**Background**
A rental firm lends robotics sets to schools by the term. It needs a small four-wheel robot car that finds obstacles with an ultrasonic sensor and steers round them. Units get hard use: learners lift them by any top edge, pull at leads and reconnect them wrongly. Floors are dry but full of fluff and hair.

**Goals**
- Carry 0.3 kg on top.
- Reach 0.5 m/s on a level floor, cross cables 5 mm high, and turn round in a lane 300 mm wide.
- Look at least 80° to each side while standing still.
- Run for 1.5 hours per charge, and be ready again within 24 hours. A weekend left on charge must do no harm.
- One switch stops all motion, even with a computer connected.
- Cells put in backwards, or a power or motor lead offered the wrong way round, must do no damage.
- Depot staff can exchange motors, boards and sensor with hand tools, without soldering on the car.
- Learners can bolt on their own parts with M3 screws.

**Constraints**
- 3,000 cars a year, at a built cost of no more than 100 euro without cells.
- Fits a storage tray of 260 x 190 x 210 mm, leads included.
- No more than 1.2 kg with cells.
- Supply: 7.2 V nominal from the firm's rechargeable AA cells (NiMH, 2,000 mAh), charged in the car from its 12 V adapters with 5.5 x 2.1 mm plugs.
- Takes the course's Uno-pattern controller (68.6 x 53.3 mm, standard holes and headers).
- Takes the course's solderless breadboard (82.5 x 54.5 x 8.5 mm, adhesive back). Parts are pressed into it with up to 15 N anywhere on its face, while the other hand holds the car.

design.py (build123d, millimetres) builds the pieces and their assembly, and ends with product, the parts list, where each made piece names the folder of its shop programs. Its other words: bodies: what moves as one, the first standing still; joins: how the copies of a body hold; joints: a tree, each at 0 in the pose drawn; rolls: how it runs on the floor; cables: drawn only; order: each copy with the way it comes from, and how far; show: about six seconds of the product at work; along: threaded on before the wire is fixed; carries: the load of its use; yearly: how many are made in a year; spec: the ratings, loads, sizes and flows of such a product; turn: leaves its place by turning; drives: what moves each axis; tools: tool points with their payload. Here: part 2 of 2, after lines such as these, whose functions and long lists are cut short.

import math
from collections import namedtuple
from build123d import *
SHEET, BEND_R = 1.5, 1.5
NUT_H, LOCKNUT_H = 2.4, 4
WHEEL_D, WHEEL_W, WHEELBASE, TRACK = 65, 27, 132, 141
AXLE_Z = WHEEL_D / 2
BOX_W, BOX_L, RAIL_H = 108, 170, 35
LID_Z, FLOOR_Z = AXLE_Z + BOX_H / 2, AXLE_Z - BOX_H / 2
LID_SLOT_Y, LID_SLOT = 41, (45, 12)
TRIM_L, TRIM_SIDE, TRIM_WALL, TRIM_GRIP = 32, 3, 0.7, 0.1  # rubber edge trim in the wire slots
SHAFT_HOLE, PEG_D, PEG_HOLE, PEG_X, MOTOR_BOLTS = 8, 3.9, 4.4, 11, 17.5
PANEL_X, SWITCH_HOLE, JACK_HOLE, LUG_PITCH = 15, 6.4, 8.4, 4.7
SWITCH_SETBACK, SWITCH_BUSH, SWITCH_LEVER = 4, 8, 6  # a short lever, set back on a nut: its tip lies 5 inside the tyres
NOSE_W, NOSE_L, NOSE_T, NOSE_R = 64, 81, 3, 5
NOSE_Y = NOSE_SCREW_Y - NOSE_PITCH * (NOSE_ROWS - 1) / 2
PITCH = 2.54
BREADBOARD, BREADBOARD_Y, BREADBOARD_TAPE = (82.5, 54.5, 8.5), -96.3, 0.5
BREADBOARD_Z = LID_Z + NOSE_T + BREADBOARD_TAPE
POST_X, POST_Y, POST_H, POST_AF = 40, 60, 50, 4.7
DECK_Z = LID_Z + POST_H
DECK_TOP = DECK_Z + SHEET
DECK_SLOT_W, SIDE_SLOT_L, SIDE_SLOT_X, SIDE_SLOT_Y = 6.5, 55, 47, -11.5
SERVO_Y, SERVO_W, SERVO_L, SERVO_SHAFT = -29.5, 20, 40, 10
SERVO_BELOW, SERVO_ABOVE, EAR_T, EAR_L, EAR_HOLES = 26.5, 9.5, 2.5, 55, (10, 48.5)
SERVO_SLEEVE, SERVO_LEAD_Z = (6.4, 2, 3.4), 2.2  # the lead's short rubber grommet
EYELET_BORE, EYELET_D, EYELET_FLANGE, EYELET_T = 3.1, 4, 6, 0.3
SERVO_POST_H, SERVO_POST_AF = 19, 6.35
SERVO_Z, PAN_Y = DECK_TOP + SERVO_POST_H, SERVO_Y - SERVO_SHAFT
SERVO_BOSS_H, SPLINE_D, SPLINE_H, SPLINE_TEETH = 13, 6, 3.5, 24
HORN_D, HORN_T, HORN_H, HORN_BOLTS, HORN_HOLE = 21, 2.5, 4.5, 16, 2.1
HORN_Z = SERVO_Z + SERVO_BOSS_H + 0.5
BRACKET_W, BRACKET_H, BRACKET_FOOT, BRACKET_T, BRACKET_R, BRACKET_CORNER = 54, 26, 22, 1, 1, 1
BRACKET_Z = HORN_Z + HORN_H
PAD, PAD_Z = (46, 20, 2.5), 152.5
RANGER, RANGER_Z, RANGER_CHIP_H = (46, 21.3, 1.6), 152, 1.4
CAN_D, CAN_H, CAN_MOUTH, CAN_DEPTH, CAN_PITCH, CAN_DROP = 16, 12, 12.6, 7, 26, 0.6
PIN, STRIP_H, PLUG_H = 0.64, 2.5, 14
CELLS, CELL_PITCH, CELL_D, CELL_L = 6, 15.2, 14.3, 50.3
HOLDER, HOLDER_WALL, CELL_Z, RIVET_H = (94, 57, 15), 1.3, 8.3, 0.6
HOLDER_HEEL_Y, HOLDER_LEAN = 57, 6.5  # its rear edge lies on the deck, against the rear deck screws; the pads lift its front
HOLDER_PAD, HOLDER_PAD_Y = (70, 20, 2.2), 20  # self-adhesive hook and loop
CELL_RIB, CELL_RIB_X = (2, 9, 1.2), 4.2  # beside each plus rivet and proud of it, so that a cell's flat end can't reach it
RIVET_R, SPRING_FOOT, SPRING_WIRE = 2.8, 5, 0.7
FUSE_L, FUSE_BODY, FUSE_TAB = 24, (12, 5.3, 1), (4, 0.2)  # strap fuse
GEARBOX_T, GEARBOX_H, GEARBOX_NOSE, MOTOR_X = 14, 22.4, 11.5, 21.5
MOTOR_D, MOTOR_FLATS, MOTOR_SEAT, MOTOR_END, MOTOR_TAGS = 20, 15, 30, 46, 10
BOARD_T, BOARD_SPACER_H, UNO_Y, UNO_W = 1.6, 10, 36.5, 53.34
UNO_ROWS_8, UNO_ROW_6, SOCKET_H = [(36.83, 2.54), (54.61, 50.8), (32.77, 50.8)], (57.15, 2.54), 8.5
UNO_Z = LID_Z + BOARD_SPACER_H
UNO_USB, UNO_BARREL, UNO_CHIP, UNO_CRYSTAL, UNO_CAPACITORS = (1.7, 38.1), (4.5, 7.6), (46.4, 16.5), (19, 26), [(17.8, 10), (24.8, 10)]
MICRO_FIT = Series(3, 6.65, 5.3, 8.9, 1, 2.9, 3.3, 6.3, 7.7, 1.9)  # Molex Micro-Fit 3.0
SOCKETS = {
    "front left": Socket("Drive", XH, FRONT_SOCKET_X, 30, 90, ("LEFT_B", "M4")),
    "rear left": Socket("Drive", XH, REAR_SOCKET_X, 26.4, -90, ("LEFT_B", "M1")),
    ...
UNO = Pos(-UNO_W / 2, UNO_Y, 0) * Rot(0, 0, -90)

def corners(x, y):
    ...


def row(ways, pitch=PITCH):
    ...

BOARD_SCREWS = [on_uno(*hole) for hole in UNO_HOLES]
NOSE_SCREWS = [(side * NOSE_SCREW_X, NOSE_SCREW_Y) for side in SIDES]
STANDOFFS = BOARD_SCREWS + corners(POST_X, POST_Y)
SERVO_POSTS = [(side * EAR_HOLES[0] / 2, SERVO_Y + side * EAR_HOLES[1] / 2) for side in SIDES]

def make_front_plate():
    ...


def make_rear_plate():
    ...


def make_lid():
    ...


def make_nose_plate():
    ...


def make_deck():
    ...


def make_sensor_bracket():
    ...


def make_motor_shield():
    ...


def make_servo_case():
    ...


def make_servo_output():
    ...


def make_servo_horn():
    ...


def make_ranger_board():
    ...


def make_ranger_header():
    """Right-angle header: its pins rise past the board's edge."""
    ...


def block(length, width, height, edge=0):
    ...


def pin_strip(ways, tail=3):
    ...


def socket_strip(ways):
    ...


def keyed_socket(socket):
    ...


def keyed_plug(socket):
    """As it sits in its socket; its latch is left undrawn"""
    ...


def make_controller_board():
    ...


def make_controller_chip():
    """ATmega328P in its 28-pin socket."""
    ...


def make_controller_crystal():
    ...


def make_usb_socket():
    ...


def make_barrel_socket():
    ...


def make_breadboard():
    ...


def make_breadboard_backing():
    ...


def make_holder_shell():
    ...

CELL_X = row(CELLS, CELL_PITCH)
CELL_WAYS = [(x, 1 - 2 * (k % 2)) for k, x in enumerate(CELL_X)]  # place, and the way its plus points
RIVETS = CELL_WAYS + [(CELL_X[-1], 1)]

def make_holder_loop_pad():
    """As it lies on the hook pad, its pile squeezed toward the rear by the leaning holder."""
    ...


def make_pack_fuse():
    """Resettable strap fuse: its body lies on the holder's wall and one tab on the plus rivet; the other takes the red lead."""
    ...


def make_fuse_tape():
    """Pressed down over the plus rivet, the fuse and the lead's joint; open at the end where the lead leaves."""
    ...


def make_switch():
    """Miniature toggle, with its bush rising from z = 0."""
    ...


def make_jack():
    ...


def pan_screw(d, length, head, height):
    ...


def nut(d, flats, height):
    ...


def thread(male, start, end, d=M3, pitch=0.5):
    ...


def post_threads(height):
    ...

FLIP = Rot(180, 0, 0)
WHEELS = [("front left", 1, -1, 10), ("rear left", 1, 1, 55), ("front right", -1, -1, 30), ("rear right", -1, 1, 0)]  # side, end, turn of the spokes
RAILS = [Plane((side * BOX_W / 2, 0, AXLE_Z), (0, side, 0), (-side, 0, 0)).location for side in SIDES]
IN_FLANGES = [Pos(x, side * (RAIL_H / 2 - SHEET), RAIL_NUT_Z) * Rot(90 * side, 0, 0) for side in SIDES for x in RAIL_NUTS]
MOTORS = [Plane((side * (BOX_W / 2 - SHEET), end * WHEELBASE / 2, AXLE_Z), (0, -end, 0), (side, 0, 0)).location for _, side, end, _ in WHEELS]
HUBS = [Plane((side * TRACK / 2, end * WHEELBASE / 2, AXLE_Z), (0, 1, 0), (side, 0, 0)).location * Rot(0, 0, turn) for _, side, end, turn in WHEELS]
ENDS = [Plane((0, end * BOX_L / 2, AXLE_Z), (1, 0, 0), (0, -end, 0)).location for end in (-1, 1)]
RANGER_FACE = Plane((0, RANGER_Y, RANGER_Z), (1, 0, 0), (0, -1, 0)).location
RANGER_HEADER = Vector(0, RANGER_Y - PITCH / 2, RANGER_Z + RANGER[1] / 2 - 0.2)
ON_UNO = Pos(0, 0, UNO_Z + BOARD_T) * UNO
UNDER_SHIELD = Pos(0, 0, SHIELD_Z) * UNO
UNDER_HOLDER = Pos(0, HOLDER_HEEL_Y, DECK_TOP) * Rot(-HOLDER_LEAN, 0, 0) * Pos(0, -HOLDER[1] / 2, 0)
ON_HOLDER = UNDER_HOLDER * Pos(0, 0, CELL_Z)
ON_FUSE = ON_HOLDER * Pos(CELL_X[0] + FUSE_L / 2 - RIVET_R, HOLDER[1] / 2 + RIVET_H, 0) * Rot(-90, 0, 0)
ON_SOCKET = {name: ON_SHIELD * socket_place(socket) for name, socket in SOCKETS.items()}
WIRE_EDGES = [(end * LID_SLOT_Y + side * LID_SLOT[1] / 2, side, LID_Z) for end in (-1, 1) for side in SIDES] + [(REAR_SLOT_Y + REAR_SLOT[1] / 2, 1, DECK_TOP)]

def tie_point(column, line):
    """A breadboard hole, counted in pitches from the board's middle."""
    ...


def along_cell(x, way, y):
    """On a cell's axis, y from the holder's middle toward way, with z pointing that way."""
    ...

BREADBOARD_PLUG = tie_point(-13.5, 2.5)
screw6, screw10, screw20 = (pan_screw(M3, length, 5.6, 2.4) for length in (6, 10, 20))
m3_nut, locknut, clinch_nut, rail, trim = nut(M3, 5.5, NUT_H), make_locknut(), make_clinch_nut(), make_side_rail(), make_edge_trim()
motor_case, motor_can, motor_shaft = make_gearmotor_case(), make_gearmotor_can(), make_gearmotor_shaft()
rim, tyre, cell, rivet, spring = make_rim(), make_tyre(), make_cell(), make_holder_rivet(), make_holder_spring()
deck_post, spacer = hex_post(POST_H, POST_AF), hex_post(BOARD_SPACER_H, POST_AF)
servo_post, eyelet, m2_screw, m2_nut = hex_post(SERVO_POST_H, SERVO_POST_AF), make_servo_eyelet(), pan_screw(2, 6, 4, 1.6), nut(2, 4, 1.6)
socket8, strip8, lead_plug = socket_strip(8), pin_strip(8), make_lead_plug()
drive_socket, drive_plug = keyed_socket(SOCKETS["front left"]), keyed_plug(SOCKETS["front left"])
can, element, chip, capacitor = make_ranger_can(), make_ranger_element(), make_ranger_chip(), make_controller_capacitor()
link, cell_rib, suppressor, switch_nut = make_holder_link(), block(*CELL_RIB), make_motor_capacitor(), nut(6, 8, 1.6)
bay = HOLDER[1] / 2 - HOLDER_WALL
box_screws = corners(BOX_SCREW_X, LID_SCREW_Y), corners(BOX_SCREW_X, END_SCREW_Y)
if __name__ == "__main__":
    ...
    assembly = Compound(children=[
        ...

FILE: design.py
        *[place * rail for place in RAILS],  # Side rail
        *[place * motor_case for place in MOTORS],  # Gearmotor case
        *[place * Pos(MOTOR_X, 0, 0) * motor_can for place in MOTORS],  # Gearmotor can
        *[hub * Pos(0, 0, (BOX_W - TRACK) / 2 - SHEET) * motor_shaft for hub in HUBS],  # Gearmotor shaft
        *[Pos((place * Pos(MOTOR_X, 0, -MOTOR_END - 2)).position - Vector(0, 0, 0.2)) * Rot(0, 0, 90) * Rot(90, 0, 0) * suppressor for place in MOTORS],  # Motor capacitor
        *[place * Pos(0, y, SHEET) * screw20 for place in MOTORS for y in row(2, MOTOR_BOLTS)],  # Motor screw
        *[place * Pos(0, y, -GEARBOX_T) * FLIP * locknut for place in MOTORS for y in row(2, MOTOR_BOLTS)],  # Motor nut
        ENDS[0] * make_front_plate(),  # Front plate-1
        ENDS[1] * make_rear_plate(),  # Rear plate-1
        ENDS[1] * Pos(PANEL_X, 0, SHEET + SWITCH_SETBACK) * FLIP * make_switch(),  # Power switch-1
        *[ENDS[1] * Pos(PANEL_X, 0, 0) * place * switch_nut for place in (FLIP, Pos(0, 0, SHEET))],  # Switch nut
        ENDS[1] * Pos(-PANEL_X, 0, 0) * FLIP * make_jack(),  # Charging jack-1
        ENDS[1] * Pos(-PANEL_X, 0, SHEET) * nut(8, 11, 2),  # Jack nut-1
        Pos(0, 0, LID_Z - SHEET) * make_lid(),  # Lid-1
        *[Pos(x, y, LID_Z - SHEET) * FLIP * clinch_nut for x, y in NOSE_SCREWS],  # Clinch nut
        *[place * seat * clinch_nut for place in RAILS for seat in IN_FLANGES],  # Clinch nut
        *[Pos(0, y, z - SHEET / 2) * Rot(0, 0, 90 - 90 * side) * trim for y, side, z in WIRE_EDGES],  # Edge trim
        *[Pos(x, y, FLOOR_Z) * FLIP * screw6 for x, y in box_screws[0]],  # Screw
        *[Pos(x, y, FLOOR_Z) * FLIP * screw6 for x, y in box_screws[1]],  # Screw
        *[Pos(x, y, LID_Z) * screw6 for x, y in box_screws[1]],  # Screw
        *[Pos(x, y, LID_Z) * screw6 for x, y in box_screws[0]],  # Screw
        *[Pos(x, y, LID_Z + NOSE_T) * screw10 for x, y in NOSE_SCREWS],  # Nose screw
        *[Pos(x, y, UNO_Z + BOARD_T) * screw6 for x, y in BOARD_SCREWS],  # Screw
        *[Pos(x, y, DECK_Z) * FLIP * screw6 for x, y in SERVO_POSTS],  # Screw
        *[Pos(x, y, DECK_TOP) * screw6 for x, y in corners(POST_X, POST_Y)],  # Screw
        *[Pos(x, y, LID_Z - SHEET) * FLIP * screw6 for x, y in STANDOFFS],  # Screw
        Pos(0, NOSE_Y, LID_Z) * make_nose_plate(),  # Nose plate-1
        Pos(0, BREADBOARD_Y, LID_Z + NOSE_T) * make_breadboard_backing(),  # Breadboard backing-1
        Pos(0, BREADBOARD_Y, BREADBOARD_Z) * make_breadboard(),  # Breadboard-1
        Pos(BREADBOARD_PLUG) * pin_strip(3, 6),  # Breadboard pins-1
        *[Pos(x, y, LID_Z) * spacer for x, y in BOARD_SCREWS],  # Board spacer
        Pos(0, 0, UNO_Z) * UNO * make_controller_board(),  # Controller board-1
        *[ON_UNO * Pos(*at) * socket8 for at in UNO_ROWS_8],  # Controller socket 8-way
        ON_UNO * Pos(*UNO_ROW_6) * socket_strip(6),  # Controller socket 6-way-1
        ON_UNO * Pos(*UNO_USB) * make_usb_socket(),  # Controller USB socket-1
        ON_UNO * Pos(*UNO_BARREL) * make_barrel_socket(),  # Controller barrel socket-1
        ON_UNO * Pos(*UNO_CHIP) * make_controller_chip(),  # Controller chip-1
        ON_UNO * Pos(*UNO_CRYSTAL) * make_controller_crystal(),  # Controller crystal-1
        *[ON_UNO * Pos(*at) * capacitor for at in UNO_CAPACITORS],  # Controller capacitor
        UNDER_SHIELD * make_motor_shield(),  # Motor shield-1
        *[UNDER_SHIELD * Pos(*at) * FLIP * strip8 for at in UNO_ROWS_8],  # Header 8-way
        UNDER_SHIELD * Pos(*UNO_ROW_6) * FLIP * pin_strip(6),  # Header 6-way-1
        *[ON_SOCKET[name] * drive_socket for name, *_ in WHEELS],  # Drive socket
        ON_SOCKET["sensor"] * keyed_socket(SOCKETS["sensor"]),  # Sensor socket-1
        ON_SOCKET["servo"] * keyed_socket(SOCKETS["servo"]),  # Pan socket-1
        ON_SOCKET["pack"] * keyed_socket(SOCKETS["pack"]),  # Pack socket-1
        ON_SOCKET["switch"] * keyed_socket(SOCKETS["switch"]),  # Panel socket-1
        ON_SOCKET["jack"] * keyed_socket(SOCKETS["jack"]),  # Charge socket-1
        *[ON_SOCKET[name] * drive_plug for name, *_ in WHEELS],  # Drive plug
        ON_SOCKET["sensor"] * keyed_plug(SOCKETS["sensor"]),  # Sensor plug-1
        ON_SOCKET["servo"] * keyed_plug(SOCKETS["servo"]),  # Pan plug-1
        ON_SOCKET["pack"] * keyed_plug(SOCKETS["pack"]),  # Pack plug-1
        ON_SOCKET["switch"] * keyed_plug(SOCKETS["switch"]),  # Panel plug-1
        ON_SOCKET["jack"] * keyed_plug(SOCKETS["jack"]),  # Charge plug-1
        Pos(BREADBOARD_PLUG) * Pos(0, 0, STRIP_H) * lead_plug,  # Lead plug-1
        Pos(RANGER_HEADER) * Pos(0, 0, STRIP_H) * lead_plug,  # Lead plug-2
        *[Pos(x, y, LID_Z) * deck_post for x, y in corners(POST_X, POST_Y)],  # Deck post
        Pos(0, 0, DECK_Z) * make_deck(),  # Deck-1
        *[Pos(x, y, DECK_TOP) * servo_post for x, y in SERVO_POSTS],  # Servo post
        Pos(0, PAN_Y, SERVO_Z) * make_servo_case(),  # Servo case-1
        Pos(0, PAN_Y, SERVO_Z + SERVO_BOSS_H) * make_servo_output(),  # Servo output-1
        *[Pos(x, y, SERVO_Z) * eyelet for x, y in SERVO_POSTS],  # Servo eyelet
        *[Pos(x, y, SERVO_Z + EAR_T + EYELET_T) * m3_nut for x, y in SERVO_POSTS],  # Servo nut
        *[Pos(x, y, SERVO_Z + EAR_T + EYELET_T + NUT_H) * screw10 for x, y in SERVO_POSTS],  # Servo screw
        Pos(0, PAN_Y, HORN_Z) * make_servo_horn(),  # Servo horn-1
        Pos(0, PAN_Y, BRACKET_Z) * pan_screw(2.5, 8, 5, 2.1),  # Horn screw-1
        Pos(0, PAN_Y, BRACKET_Z) * make_sensor_bracket(),  # Sensor bracket-1
        *[Pos(x, PAN_Y, BRACKET_Z + BRACKET_T) * m2_screw for x in row(2, HORN_BOLTS)],  # Bracket screw
        *[Pos(x, PAN_Y, BRACKET_Z - HORN_T) * FLIP * Rot(0, 0, 90) * m2_nut for x in row(2, HORN_BOLTS)],  # Bracket nut
        Pos(0, PAN_Y - BRACKET_FOOT / 2, PAD_Z) * Rot(90, 0, 0) * block(*PAD),  # Hook pad-1
        Pos(0, PAN_Y - BRACKET_FOOT / 2 - PAD[2], PAD_Z) * Rot(90, 0, 0) * block(*PAD),  # Loop pad-1
        RANGER_FACE * make_ranger_board(),  # Ranger board-1
        *[RANGER_FACE * Pos(x, 0, -RANGER[2]) * FLIP * chip for x in row(3, 14)],  # Ranger chip
        *[RANGER_FACE * Pos(x, -CAN_DROP) * can for x in row(2, CAN_PITCH)],  # Ranger can
        *[RANGER_FACE * Pos(x, -CAN_DROP, CAN_H - CAN_DEPTH) * element for x in row(2, CAN_PITCH)],  # Ranger element
        Pos(RANGER_HEADER) * make_ranger_header(),  # Ranger header-1
        Pos(0, HOLDER_PAD_Y, DECK_TOP) * block(*HOLDER_PAD),  # Holder hook pad-1
        Pos(0, HOLDER_PAD_Y, DECK_TOP + HOLDER_PAD[2]) * make_holder_loop_pad(),  # Holder loop pad-1
        UNDER_HOLDER * make_holder_shell(),  # Holder shell-1
        *[along_cell(x, way, bay) * rivet for x, way in RIVETS],  # Holder rivet
        *[along_cell(x, way, -bay) * spring for x, way in CELL_WAYS],  # Holder spring
        *[along_cell(x + (CELL_PITCH + SPRING_FOOT - RIVET_R) / 2, way, -bay) * link for x, way in CELL_WAYS[:-1]],  # Holder link
        *[along_cell(x + CELL_RIB_X, -way, -bay) * cell_rib for x, way in CELL_WAYS],  # Cell rib
        *[along_cell(x, way, bay - RIVET_H - CELL_L) * cell for x, way in CELL_WAYS],  # Cell
        ON_FUSE * make_pack_fuse(),  # Pack fuse-1
        ON_FUSE * Pos(0, 0, -RIVET_H) * make_fuse_tape(),  # Fuse tape-1
        *[hub * rim for hub in HUBS],  # Rim
        *[hub * tyre for hub in HUBS],  # Tyre
    ])


# ---------------------------------------------------------------- wiring

WIRE_D, SENSOR_WIRE_D, POWER_WIRE_D = 1.3, 1.0, 1.6  # 24, 28 and 20 AWG
X, Y, Z = Vector(1, 0, 0), Vector(0, 1, 0), Vector(0, 0, 1)


def wire(colour, points, start, end, d=WIRE_D, on_head=0):
    """One core through the points; the first on_head of them turn with the head."""
    points = [Vector(p) for p in points]
    ways = [Vector(start), *((b - a).normalized() + (c - b).normalized() for a, b, c in zip(points, points[1:], points[2:])), Vector(end)]
    through = [["head" if k < on_head else "chassis", list(p), list(way.normalized())] for k, (p, way) in enumerate(zip(points, ways))]
    return {"d": d, "finish": f"{colour} plastic", "through": through}


def lead(colours, stations, start, end, **more):
    """A three-core ribbon through stations (middle, step from core to core)."""
    return [wire(colour, [Vector(p) + Vector(step) * k for p, step in stations], start, end, **more) for colour, k in zip(colours, (-1, 0, 1))]


def in_plug(name, net):
    """Where the core of that net ends in the plug of one of the shield's sockets."""
    series, nets = SOCKETS[name].series, SOCKETS[name].nets
    return (ON_SOCKET[name] * Pos(row(len(nets), series.pitch)[nets.index(net)], -series.front - 0.5, series.height / 2)).position


def motor_wire(wheel, pole):
    """From a motor's tag up through the lid's slot into its plug; red is pole 0."""
    name, side, end, _ = WHEELS[wheel]
    tag = 2 * pole - 1
    start = (MOTORS[wheel] * Pos(MOTOR_X + tag * MOTOR_TAGS / 2, 0.2, 0.8 - MOTOR_END - 3.5)).position
    finish = in_plug(name, SOCKETS[name].nets[pole])
    slot = Vector(2.8 * side - tag * end * 0.8, end * (LID_SLOT_Y + 1.5 - 1.2 * tag), LID_Z - 1)
    if name == "front left":
        bow = [(13, -42 + 1.2 * tag, 59), (22, -42.5 + 1.2 * tag, 68), (18, -44 + 1.2 * tag, 77), (finish.X + 6, -44 + 1.2 * tag, finish.Z + 0.5), finish - Y * 3.5]
    else:
        bow = [(finish.X, finish.Y + end * 9.5, finish.Z - 8), finish + Y * 4.5 * end - Z * 0.8]
    return wire(("red", "black")[pole], [(start.X, start.Y, AXLE_Z + 0.2), slot, *bow, finish], Z, Y * -end)


PLUG_MOUTH = Z * (STRIP_H + PLUG_H - 2.5)
SERVO_LEAD = Vector(0, SERVO_Y - SERVO_L / 2, SERVO_Z - SERVO_BELOW + SERVO_LEAD_Z)
FUSE_TAG = (ON_FUSE * Pos(FUSE_L / 2 - 2, 0, FUSE_TAB[1] + POWER_WIRE_D / 2)).position
MINUS_TAG = (ON_HOLDER * Pos(CELL_X[-1] - 2, HOLDER[1] / 2 + RIVET_H + POWER_WIRE_D / 2, 0)).position
SWITCH_COMMON = Vector(PANEL_X, BOX_L / 2 - SHEET - SWITCH_SETBACK - 14, AXLE_Z)
JACK_LUGS = [Vector(-PANEL_X + x, BOX_L / 2 - 13, AXLE_Z) for x in (0, -2.4)]  # pin, sleeve

cables = [
    # The ranger's lead arches over the pan axis and comes down behind the bracket's sweep
    *lead(("white", "red", "black"), [
        (RANGER_HEADER + PLUG_MOUTH, X * PITCH), (RANGER_HEADER + PLUG_MOUTH + Vector(0.3, 1, 3.5), X * 2), ((2.5, -53, 182.8), (1, -0.2, -0.3)), ((5.5, -44.5, 182), (0.8, -0.2, -0.6)),
        ((-0.5, -21, 178), (0.6, -0.3, -0.8)), ((0, -11, 172.5), (0.8, -0.6, -0.4)), ((-1, -6.5, 162.5), (0.9, -0.6, 0)), ((-9.5, -7, 151), (0.7, -0.8, -0.4)), ((-26, -8.5, 137), (0.7, -0.5, -0.6)),
        ((-39, -6, 116), (0.9, -0.3, -0.5)), ((-SIDE_SLOT_X + 1, -5, DECK_Z), X * 1.1), ((-47, -12, 78), X * 1.1), ((-44, -25, 63), X * 1.1), ((-42, -39, 62), X * 1.1), ((-35.5, -54, 68.5), (0.9, 0, -0.6)),
        ((-33.5, -66, 75), (0.9, 0, -0.6)), ((-34, -76, 82), (1, 0, -0.4)), ((-34.3, -85, 84.5), X * 1.3), (BREADBOARD_PLUG + PLUG_MOUTH + Vector(0, 0.5, 3.4), X * 2.4), (BREADBOARD_PLUG + PLUG_MOUTH, X * PITCH)],
        Z, -Z, d=SENSOR_WIRE_D, on_head=4),
    *lead(("black", "red", "yellow"), [
        (SERVO_LEAD, X * 1.4), (SERVO_LEAD - Y * 2 * SERVO_SLEEVE[1], X * 1.4), ((1, -60, 95.8), X * 1.4), ((6, -70, 90), X * 1.4), ((15, -83, 86), X * 1.4), ((22, -97, 81), (1.4, 0, -0.3)),
        ((22, -109, 74), (1.1, -0.3, -0.8)), ((12, -112, 67), (0.9, 0.6, -0.9)), ((-1, -105, 67.5), (1, 0.6, -0.7)), ((-11, -90, 73), (1.3, 0.2, -0.5)), ((-12, -74, 77), (1.3, 0, -0.5)),
        ((-8, -57, 82), X * 1.4), ((-3, -40, 89), X * 1.4), ((0, -10, 92), X * 1.4), ((8, 16, 93), X * 1.4), ((17, 38, 93), X * 1.4), ((20.5, 49.5, 91), X * 1.4),
        ((21.3, 54, 85), X * 1.6), ((21.3, 50.5, 79.3), X * 2.1), (in_plug("servo", "VSERVO") + Y * 7, X * PITCH), (in_plug("servo", "VSERVO"), X * PITCH)], -Y, -Y),
    wire("green", [tie_point(-14.5, 5.5), (-38.5, -74, 67.5), (-38, -68, 74), (-35.8, -63, 80.5), (-31, -53, 83), (-22, -45, 80), in_plug("sensor", "PING") - Y * 4, in_plug("sensor", "PING")], (0, 1, 2), Y),
    wire("red", [tie_point(7, 9.5), (13, -71, 70.5), (2, -66, 69), (-15, -58, 61), (-30, -50, 58), (-36, -44, 62), (-37, -36, 71), (-34, -37, 82), (-27, -45, 87), (-19, -49, 84), (-16, -44, 79.6),
                 in_plug("sensor", "+5V") - Y * 4, in_plug("sensor", "+5V")], Z, Y),
    wire("yellow", [tie_point(8, 8.5), (27, -72, 67.5), (32.5, -66, 72), (33, -59, 77), (26, -52, 81.5), (10, -51, 80), (-4, -49, 78), (-11.5, -44, 78.3), in_plug("sensor", "GND") - Y * 4, in_plug("sensor", "GND")], (1, 0, 1), Y),
    wire("black", [tie_point(-13.5, 4.5), (tie_point(-13.5, 4.5) + tie_point(-13, 9.5)) / 2 + Z * 2.4, tie_point(-13, 9.5)], (0, 1, 0.8), (0, 1, -0.8)),
    wire("blue", [tie_point(-12.5, 3.5), (tie_point(-12.5, 3.5) + tie_point(-12, 8.5)) / 2 + Z * 2.4, tie_point(-12, 8.5)], (0, 1, 0.8), (0, 1, -0.8)),
    # Motor wires and the pack's red lead
    *[motor_wire(wheel, pole) for wheel in range(len(WHEELS)) for pole in range(2)],
    wire("red", [FUSE_TAG, FUSE_TAG + X * 6, (-5, 59.4, 109.5), (1, 59.1, 105.5), (5, 58.8, 101.5), (12, 57, 97), (24, 55, 96), (35, 48, 93), (44, 35, 86), (45.5, 25.5, 81),
                 in_plug("pack", "PACK") + X * 12 + Y * 0.6, in_plug("pack", "PACK") + X * 7, in_plug("pack", "PACK")], X, -X, d=POWER_WIRE_D),
    # The pack's black lead bows out under the deck's left edge
    wire("black", [MINUS_TAG, (28, 59.6, 111), (18.5, 59.5, 109.5), (13.5, 59.2, 106), (13, 59.2, 101), (17.5, 59.5, 96), (26, 58, 92), (36, 53.5, 86), (47, 52.5, 82), (56, 49, 81), (57.5, 39, 84), (53, 25, 83),
                   in_plug("pack", "GND") + X * 15 + Y * 0.8 + Z * 0.5, in_plug("pack", "GND") + X * 7, in_plug("pack", "GND")], (-1, 0.1, 0), -X, d=POWER_WIRE_D),
    # Switch (run, common and charge) and jack
    *lead(("orange", "red", "brown"), [
        (in_plug("switch", "PACK"), Y * MICRO_FIT.pitch), (in_plug("switch", "PACK") - X * 7, Y * MICRO_FIT.pitch), ((-42, 19, 76.3), Y * 2.4), ((-46, 24, 69), (0.5, 1.8, 0.3)), ((-41, 32, 61), (0, 1.8, 0.3)),
        ((-29, 36.5, 57.5), Y * 1.8), ((-18.5, 38.5, 55), Y * 1.8), ((-13.5, 40.5, 50.5), (-1, 1.5, 0)), ((-11.5, 46.5, 46), (-1.7, 0.6, 0)), ((-8, 54, 43.5), (-1.6, 0.9, 0)), ((0, 57, 38.5), (0, 0.5, -2)),
        ((10, 58.5, 34), (2, -1.6, -1.2)), (SWITCH_COMMON, X * LUG_PITCH)], -X, Y, d=POWER_WIRE_D),
    *[wire(colour, [in_plug("jack", net), in_plug("jack", net) + Y * 4, (-23 + k / 2, 46.5 + k, 77), (-28.5 - k / 2, 48 + k, 68), (-25, 45.5 + k, 58), (-19, 43.8 + k, 54), (-16.5 + k / 2, 44.6 + k, 48.8), (-16 + k, 52, 44.5), (-16 + k, 62, 37), lug], Y, Y)
      for colour, net, lug, k in zip(("red", "black"), SOCKETS["jack"].nets, JACK_LUGS, (0.8, -0.8))],
]


# ---------------------------------------------------------------- product

def copies(piece, first, last=None):
    return [f"{piece}-{k}" for k in range(first, (last or first) + 1)]


def put(names, way=(0, 0, 1), travel=30):
    return {"put": names, "from": list(way), "travel": travel}


def plate(folder, alloy="5052-H32"):
    return {"folder": folder, "material": f"aluminium {alloy}", "finish": "#1d1d1f paint"}


def unit(name, finish, material, grams, **more):
    return {"bought": name, "finish": finish, "material": material, "grams": grams, **more}


def rail_nuts(k):
    """A rail's clinch nuts, the lower flange's first; the lid has the two before them."""
    first = len(NOSE_SCREWS) + k * len(IN_FLANGES) + 1
    return copies("Clinch nut", first, first + len(IN_FLANGES) - 1)


def side_steps(k, side):
    """One rail with its clinch nuts and its two gearmotors."""
    inward, outward = (-side, 0, 0), (side, 0, 0)
    motors = [put([f"Gearmotor {part}-{2 * k + n}" for part in ("case", "can", "shaft")], inward) for n in (1, 2)]
    nuts = [put(rail_nuts(k)[:4], (0, 0, 1), 8), put(rail_nuts(k)[4:], (0, 0, -1), 8)]
    return [{"put": [f"Side rail-{k + 1}"]}, *nuts, *motors,
            put(copies("Motor capacitor", 2 * k + 1, 2 * k + 2), inward, 8),
            put(copies("Motor screw", 4 * k + 1, 4 * k + 4), outward), put(copies("Motor nut", 4 * k + 1, 4 * k + 4), inward, 15)]


def plug_step(name):
    """A plug goes into its socket from the shield's edge."""
    return put([SOCKET_COPIES[name].replace("socket", "plug")], (ON_SOCKET[name] * Pos(0, -1)).position - ON_SOCKET[name].position, 10)


def ear_steps(k):
    """The eyelet goes into the servo's ear, and the screw, with its nut run up to the head, into the post."""
    return [put([f"Servo eyelet-{k}"]), {"group": f"ear screw {k}", "steps": [{"put": [f"Servo screw-{k}"]}, put([f"Servo nut-{k}"], (0, 0, -1), 12)]}, put([f"@ear screw {k}"])]


def trim_steps(first, last):
    """Each edge trim comes down into its slot and is pushed sideways onto the edge."""
    return [{"put": [f"Edge trim-{k}"], "path": [[0, (-1) ** k * (TRIM_SIDE - TRIM_WALL + 0.2), 0], [0, 0, 15]]} for k in range(first, last + 1)]


GEARMOTOR, SERVO = "TT gear motor, L-shaped, 120:1, 6 V, 200 rpm, 1.2 A stalled", "standard hobby servo 4.8 to 6 V, 0.3 N m"
CONTROLLER, SENSOR = "Uno controller board, ATmega328P, 5 V", "ultrasonic ranger module 40 kHz, 5 V 30 mA, three pins"
CELL_HOLDER, SOLDERLESS = "battery holder 6 x AA, open, 0.7 springs, 20 AWG leads", "solderless breadboard, 400 points, adhesive back"
WHEEL = "TT wheel 65 x 27, five-spoke plastic rim with rubber tyre, pushes on a shaft of 5.4 with two flats"
BLACK, YELLOW, BLUE = "#141416 plastic", "#d6d032 plastic", "#17508c plastic"
CONTROLLER_PARTS = ["Controller board-1", *copies("Controller socket 8-way", 1, 3), "Controller socket 6-way-1", "Controller USB socket-1", "Controller barrel socket-1",
                    "Controller chip-1", "Controller crystal-1", *copies("Controller capacitor", 1, 2)]
RANGER_PARTS = ["Ranger board-1", *copies("Ranger chip", 1, 3), *copies("Ranger can", 1, 2), *copies("Ranger element", 1, 2), "Ranger header-1"]
STACK_HEADERS = [*copies("Header 8-way", 1, 3), "Header 6-way-1"]
SOCKET_COPIES = {name: f"{socket.piece} socket-1" for name, socket in SOCKETS.items()} | {name: f"Drive socket-{k}" for k, (name, *_) in enumerate(WHEELS, 1)}
CONNECTORS = [("Drive", "2-way, 2.5 pitch (XH), 3 A", "white plastic", 0.3), ("Sensor", "3-way, 2.5 pitch (XH), 3 A", "white plastic", 0.4), ("Pan", "3-way, 2.54 pitch (Futaba J), 3 A", BLACK, 0.5),
              ("Pack", "2-way, 3.0 pitch (Micro-Fit), 7 A", BLACK, 0.7), ("Panel", "3-way, 3.0 pitch (Micro-Fit), 7 A", BLACK, 0.9), ("Charge", "2-way, 2.0 pitch (PH), 2 A", "white plastic", 0.2)]
HOLDER_PADS = ("Holder hook pad", "Holder loop pad")
HOLDER_PARTS = ["Holder shell-1", *copies("Holder rivet", 1, len(RIVETS)), *copies("Holder spring", 1, CELLS), *copies("Holder link", 1, CELLS - 1)]

product = {
    "name": "Four-wheel ultrasonic robot car",
    "yearly": 3000,
    "pieces": {
        "Floor": plate("floor"), "Side rail": plate("side_rail"), "Front plate": plate("front_plate"), "Rear plate": plate("rear_plate"),
        "Lid": plate("lid"), "Nose plate": plate("nose_plate"), "Deck": plate("deck", "6061-T6"),
        "Sensor bracket": {"folder": "sensor_bracket", "material": "aluminium 5052-H32", "finish": "aluminium"},
        "Motor shield": {"folder": "motor_shield", "material": "FR4", "finish": BLUE},
        # A bought unit's piece takes the material of its outside; its grams include the gears, windings or chips inside
        "Gearmotor case": unit(GEARMOTOR, "#e6d52a plastic", "ABS", 15),
        "Gearmotor can": unit(GEARMOTOR, "zinc steel", "steel", 17),
        "Gearmotor shaft": unit(GEARMOTOR, "white plastic", "acetal (POM)", 2),
        "Rim": unit(WHEEL, YELLOW, "ABS", 18),
        "Tyre": unit(WHEEL, "black rubber", "rubber NR", 18),
        "Motor capacitor": unit("ceramic disc capacitor 100 nF 50 V", "#c8742a plastic", "ceramic", 0.1),
        "Servo case": unit(SERVO, BLACK, "ABS", 41),
        "Servo output": unit(SERVO, "white plastic", "PA6", 2, threads=[thread(False, SPLINE_H, SPLINE_H - 7.5, 2.5, 0.45)]),
        "Servo eyelet": unit("flanged brass eyelet for servo ears, 3.1 x 4 x 2.5", "brass", "brass", 0.2),
        "Servo horn": unit("round horn 21, 24-tooth spline, four holes for M2", BLACK, "PA6", 1),
        "Ranger board": unit(SENSOR, BLUE, "FR4", 3.5),
        "Ranger chip": unit(SENSOR, BLACK, "plastic", 0.2),
        "Ranger can": unit(SENSOR, "aluminium", "aluminium", 2),
        "Ranger element": unit(SENSOR, "#33332f plastic", "plastic", 0.4),
        "Ranger header": unit(SENSOR, BLACK, "plastic", 0.2),
        **{name: unit("hook-and-loop pad pair 46 x 20, self-adhesive", "black fabric", "fabric", 0.5) for name in ("Hook pad", "Loop pad")},
        **{name: unit("hook-and-loop pad pair 70 x 20, self-adhesive", "black fabric", "fabric", 0.8) for name in HOLDER_PADS},
        "Controller board": unit(CONTROLLER, "#1b4a66 plastic", "FR4", 13),
        "Controller socket 8-way": unit(CONTROLLER, BLACK, "plastic", 0.6),
        "Controller socket 6-way": unit(CONTROLLER, BLACK, "plastic", 0.5),
        "Controller USB socket": unit(CONTROLLER, "nickel", "steel", 3.5),
        "Controller barrel socket": unit(CONTROLLER, BLACK, "plastic", 1.5),
        "Controller chip": unit(CONTROLLER, BLACK, "plastic", 3.5),
        "Controller crystal": unit(CONTROLLER, "nickel", "steel", 0.5),
        "Controller capacitor": unit(CONTROLLER, "aluminium", "aluminium", 0.3),
        **{f"Header {ways}-way": unit(f"pin header 1 x {ways}, 2.54 pitch, brass pins in a plastic strip", BLACK, "PBT-GF30", round(0.07 * ways, 2)) for ways in (6, 8)},
        **{f"{piece} socket": unit(f"keyed side-entry socket {kind}", finish, "PA6", grams) for piece, kind, finish, grams in CONNECTORS},
        **{f"{piece} plug": unit(f"keyed crimp plug {kind}", finish, "PA6", grams) for piece, kind, finish, grams in CONNECTORS},
        "Lead plug": unit("crimp plug 3-way, 2.54 pitch, 3 A", BLACK, "plastic", 0.5),
        "Breadboard": unit(SOLDERLESS, "#e4e3cf plastic", "ABS", 37),
        "Breadboard backing": unit(SOLDERLESS, "#ece8c8 plastic", "foam", 1),
        "Breadboard pins": unit("pin header 1 x 3, long both sides, 2.54 pitch", BLACK, "PBT-GF30", 0.3),
        "Holder shell": unit(CELL_HOLDER, BLACK, "ABS", 16),
        "Holder rivet": unit(CELL_HOLDER, "nickel", "brass", 0.2),
        "Holder spring": unit(CELL_HOLDER, "nickel", "spring steel", 0.3, flexible=True),
        "Holder link": unit(CELL_HOLDER, "nickel", "brass", 0.05),
        "Cell rib": unit("self-adhesive insulating plastic strip 2 x 1.2, cut to length", BLACK, "plastic", 0.02),
        "Cell": {"bought": "CELL AA", "finish": "#a9adb2 paint", "material": "steel", "grams": 26},
        "Pack fuse": unit("resettable strap fuse (PTC) 15 V, holds 2.6 A, trips at 5.2 A, nickel tabs", "nickel", "steel", 0.3),
        "Fuse tape": unit("self-adhesive polyester insulating tape, cut to length", BLACK, "PET", 0.1),
        "Edge trim": unit("rubber U-section edge trim 3 x 3 for 1.5 sheet, cut to length", "black rubber", "rubber", 0.2),
        "Power switch": unit("miniature toggle switch SPDT 28 V 6 A, short lever, M6x0.75 bush", "nickel", "brass", 4.5, threads=[thread(True, 0, SWITCH_BUSH, 6, 0.75)]),
        "Switch nut": unit("panel nut M6x0.75, 8 across flats", "nickel", "brass", 0.4, threads=[thread(False, 0, 1.6, 6, 0.75)]),
        "Charging jack": {"bought": "JACK 5.5x2.1"},
        "Jack nut": unit("panel nut M8x1, 11 across flats", "nickel", "brass", 1, threads=[thread(False, 0, 2, 8, 1)]),
        "Deck post": unit("hexagon standoff M3 x 50, female-female", "brass", "brass", 7.3, threads=post_threads(POST_H)),
        "Board spacer": unit("hexagon standoff M3 x 10, tapped through", "brass", "brass", 1.1, threads=post_threads(BOARD_SPACER_H)),
        "Servo post": unit("hexagon standoff M3 x 19, female-female", "aluminium", "aluminium", 1.5, threads=post_threads(SERVO_POST_H)),
        "Clinch nut": {"bought": "CLINCH M3"},
        "Screw": {"bought": "ISO7045 M3x6", "finish": "nickel"},
        "Motor screw": {"bought": "ISO7045 M3x20", "finish": "nickel"},
        "Servo screw": {"bought": "ISO7045 M3x10", "finish": "nickel"},
        "Nose screw": {"bought": "ISO7045 M3x10", "finish": "nickel"},
        "Horn screw": {"bought": "ISO7045 M2.5x8"},
        "Bracket screw": {"bought": "ISO7045 M2x6"},
        "Bracket nut": {"bought": "ISO4032 M2"},
        "Motor nut": {"bought": "ISO10511 M3"},
        "Servo nut": {"bought": "ISO4032 M3"},
    },

    "bodies": {
        "chassis": ["Floor-1"],
        **{f"{name} wheel": [f"Gearmotor shaft-{k}", f"Rim-{k}", f"Tyre-{k}"] for k, (name, *_) in enumerate(WHEELS, 1)},
        "head": ["Servo output-1", "Servo horn-1", "Horn screw-1", "Sensor bracket-1", *copies("Bracket screw", 1, 2), *copies("Bracket nut", 1, 2), "Hook pad-1", "Loop pad-1", *RANGER_PARTS, "Lead plug-2"],
    },
    "joins": [
        *[[name, "Lid-1", "press"] for name in copies("Clinch nut", 1, 2)],
        *[[name, f"Side rail-{k + 1}", "press"] for k in range(len(RAILS)) for name in rail_nuts(k)],
        *[[f"Rim-{k}", f"Gearmotor shaft-{k}", "press"] for k in range(1, 5)],
        # A wheel comes with its tyre stretched onto its rim, and a trim's lips are spread by its sheet
        *[[f"Rim-{k}", f"Tyre-{k}", "press"] for k in range(1, 5)],
        *[[f"Edge trim-{k}", "Lid-1" if k < 5 else "Deck-1", "clamp"] for k in range(1, len(WIRE_EDGES) + 1)],
        *[[f"Motor capacitor-{k}", f"Gearmotor can-{k}", "solder"] for k in range(1, 5)],
        ["Pack fuse-1", "Holder rivet-1", "solder"],
        *[[part, "Motor shield-1", "solder"] for part in (*STACK_HEADERS, *SOCKET_COPIES.values())],
        # Plugged together: spring contacts hold these, and they pull apart by hand
        *[[header, socket, "press"] for header, socket in zip(STACK_HEADERS, CONTROLLER_PARTS[1:])],
        *[[name.replace("socket", "plug"), name, "press"] for name in SOCKET_COPIES.values()],
        ["Lead plug-1", "Breadboard pins-1", "press"], ["Breadboard pins-1", "Breadboard-1", "press"], ["Lead plug-2", "Ranger header-1", "press"],
        # Self-adhesive faces
        ["Breadboard backing-1", "Nose plate-1", "glue"], ["Hook pad-1", "Sensor bracket-1", "glue"],
        ["Holder hook pad-1", "Deck-1", "glue"], ["Holder loop pad-1", "Holder shell-1", "glue"],
        ["Fuse tape-1", "Holder shell-1", "glue"], ["Pack fuse-1", "Holder shell-1", "glue"],
        *[[name, "Holder shell-1", "glue"] for name in copies("Cell rib", 1, CELLS)],
        *[["Loop pad-1", name, "glue"] for name in copies("Ranger chip", 1, 3)],
        # These come joined by their makers, through pins that are left undrawn
        *[[part, "Controller board-1", "solder"] for part in CONTROLLER_PARTS[1:]],
        *[[part, "Ranger board-1", "solder"] for part in (*copies("Ranger chip", 1, 3), *copies("Ranger can", 1, 2), "Ranger header-1")],
        *[[f"Ranger element-{k}", f"Ranger can-{k}", "press"] for k in (1, 2)],
        *[[name, "Holder shell-1", "snap"] for name in copies("Cell", 1, CELLS)],
    ],
    "joints": [
        *[{"name": f"{name} wheel", "type": "hinge", "on": "chassis", "moves": f"{name} wheel", "at": list(hub.position), "axis": [1, 0, 0]} for (name, *_), hub in zip(WHEELS, HUBS)],
        {"name": "pan", "type": "hinge", "on": "chassis", "moves": "head", "at": [0, PAN_Y, HORN_Z], "axis": [0, 0, 1], "range": [-90, 90]},
    ],
    # Gearmotor: 5 ohms, 0.08 A and 200 rpm free at 6 V, so 0.267 N m/A before its gears and, at an estimated 65%, 0.174 after them: 0.08 N m at 0.54 A.
    # With all four and the servo stalled, 7.2 V behind the pack's 0.45 ohm leave 5.1 V, and through bridge and fuse 0.95 A each: the peak of 0.15 N m.
    "drives": [
        *[{"joint": f"{name} wheel", "by": [f"Gearmotor case-{k}", f"Gearmotor shaft-{k}"], "rated": 0.08, "peak": 0.15, "speed": 1200} for k, (name, *_) in enumerate(WHEELS, 1)],
        {"joint": "pan", "by": ["Servo case-1", "Servo output-1"], "rated": 0.1, "peak": 0.3, "speed": 300},
    ],
    "tools": [{"on": "Deck-1", "at": [0, 0, DECK_TOP], "payload_kg": 0.3}],
    "rolls": {"along": [0, -1, 0], "wheels": [[f"{name} wheel", f"Tyre-{k}"] for k, (name, *_) in enumerate(WHEELS, 1)]},
    # Motor rail, 7.2 V, 1 A driving, 2.5 A in a loaded turn, 4.7 A with all five drives stalled: six NiMH cells of 2000 mAh, pack fuse, pack plug, power switch, and a FET against reversed cells.
    # The fuse holds 2.6 A, rides through starts and opens at 5.2 A at most; the switch (6 A), plugs (7 A), 20 AWG leads, that FET and the shield's 3 mm tracks bear more.
    # Servo rail, 5.3 V, 0.8 A at its peak: the shield's 2 A step-down converter, which still gives 5 V from a motor rail of 5.1 V.
    # Logic rail, 5 V, 0.1 A: from the servo rail through a diode. VIN is left open, so neither a USB lead nor an adapter in the controller reaches a drive or the cells.
    # Charging, with the switch off: a 12 V adapter in the jack, through a diode and 19 ohms on the shield, gives flat cells 0.26 A and full ones 0.16 A, which they bear for days. NiMH cells only.
    # Gearmotors: one MOSFET bridge on the shield for the left pair (D5, A1) and one for the right pair (D3, A2). Each motor has a resettable fuse that holds 0.75 A,
    # a red and a black wire and a plug; the front motors' wires pass the lid's front slot, the rear ones' its rear slot.
    # Servo: servo rail and D10 at the pan socket, by the black, red and yellow lead.
    # Ranger: white, red and black lead to the breadboard; black and blue links to its rails; green (A0), red and yellow wires to the sensor plug.
    # Stop: the power switch cuts the cells from all three rails. There are no brakes or wheel encoders.
    "cables": cables,
    # Screws in the box and the brass posts take removable threadlocker. The servo's, next to ABS, go in dry, at 0.4 N m on their eyelets.
    # Each plug is passed through its slot or window before the plate or unit that covers it goes on
    "order": [
        # The floor lies across two blocks; one hand holds each rail with its tongues in the notches while the other drives its two screws
        {"put": ["Floor-1"]},
        {"group": "left side", "steps": side_steps(0, 1)}, put(["@left side"]), put(copies("Screw", 1, 2), (0, 0, -1)),
        {"group": "right side", "steps": side_steps(1, -1)}, put(["@right side"], travel=45), put(copies("Screw", 3, 4), (0, 0, -1)),
        put(["Front plate-1"], (0, -1, 0)),
        {"group": "rear panel", "steps": [{"put": ["Power switch-1"]}, put(["Switch nut-2"], (0, 1, 0)), put(["Rear plate-1"], (0, 1, 0), 40), put(["Switch nut-1"], (0, 1, 0)),
                                          put(["Charging jack-1"], (0, 1, 0)), put(["Jack nut-1"], (0, -1, 0))]},
        put(["@rear panel"], (0, 1, 0)),
        put(copies("Screw", 5, 8), (0, 0, -1)), put(copies("Screw", 9, 12)),
        {"group": "lid", "steps": [{"put": ["Lid-1"]}, put(copies("Clinch nut", 1, 2), (0, 0, -1), 8), *trim_steps(1, 4),
                                   put(copies("Board spacer", 1, 4)), put(copies("Deck post", 1, 4)), put(copies("Screw", 27, 34), (0, 0, -1))]},
        put(["@lid"]), put(copies("Screw", 13, 16)),
        put(["Nose plate-1"]), put(copies("Nose screw", 1, 2)),
        put(CONTROLLER_PARTS, travel=60), put(copies("Screw", 17, 20)),
        {"group": "shield", "steps": [{"put": ["Motor shield-1"]}, put(STACK_HEADERS, (0, 0, -1)), put(list(SOCKET_COPIES.values()))]},
        put(["@shield"], travel=45),
        put(["Breadboard-1", "Breadboard backing-1"]), put(["Breadboard pins-1"]), put(["Lead plug-1"]),
        *[plug_step(name) for name in SOCKETS if name not in ("servo", "pack")],
        # The servo goes into the window nose down, lead first, and swings onto its rear post; then the front post slides under its ear
        {"group": "upper deck", "steps": [
            {"put": ["Deck-1"]}, *trim_steps(5, 5), put(["Servo post-1"]), put(["Screw-21"], (0, 0, -1)),
            {"put": ["Servo case-1", "Servo output-1"], "turn": {"at": [0, SERVO_LEAD.Y, DECK_TOP - 0.4], "axis": [1, 0, 0], "angle": 45}, "path": [[0, 4, 4], [0, 0, 30]]}, *ear_steps(1),
            put(["Servo post-2"], (0, -1, 0), 15), put(["Screw-22"], (0, 0, -1)), *ear_steps(2)]},
        put(["@upper deck"]), put(copies("Screw", 23, 26)), plug_step("servo"),
        # The empty holder is set down with its rear edge against the rear deck screws, and pressed onto the pads; it peels off by hand
        {"group": "holder", "steps": [{"put": HOLDER_PARTS}, *[put(copies("Cell rib", k, CELLS)[::2], Y.rotate(Axis.X, -HOLDER_LEAN) * (-1) ** k, 8) for k in (1, 2)],
                                      put(["Pack fuse-1"], (0, 1, 0)), put(["Fuse tape-1"], (0, 1, 0))]},
        put([f"{name}-1" for name in HOLDER_PADS]), put(["@holder"]), plug_step("pack"),
        {"group": "bracket", "steps": [{"put": ["Servo horn-1"]}, put(["Sensor bracket-1"]), put(copies("Bracket screw", 1, 2)), put(copies("Bracket nut", 1, 2), (0, 0, -1))]},
        put(["@bracket"]), put(["Horn screw-1"]),
        put(["Hook pad-1", "Loop pad-1"], (0, -1, 0)), put(RANGER_PARTS, (0, -1, 0)), put(["Lead plug-2"]),
        *[put([f"Rim-{k}", f"Tyre-{k}"], (side, 0, 0)) for k, (_, side, *_) in enumerate(WHEELS, 1)],
        put(copies("Cell", 1, CELLS), Z.rotate(Axis.X, -HOLDER_LEAN)),
    ],
    "show": [
        {"move": {"roll": 220}, "seconds": 1.6},
        {"move": {"roll": 140}, "seconds": 0.7},
        {"move": {"pan": 80}, "seconds": 0.7},
        {"move": {"pan": -80}, "seconds": 1.2},
        {"move": {"pan": 0}, "seconds": 0.6},
        {"move": {"roll": 0}, "seconds": 1.2},
    ],
    "carries": [{"on": ["Deck-1"], "newtons": 3}],
    "spec": {"grams": 1030, "size": [230, 170, 175], "volts": 7.2},
}
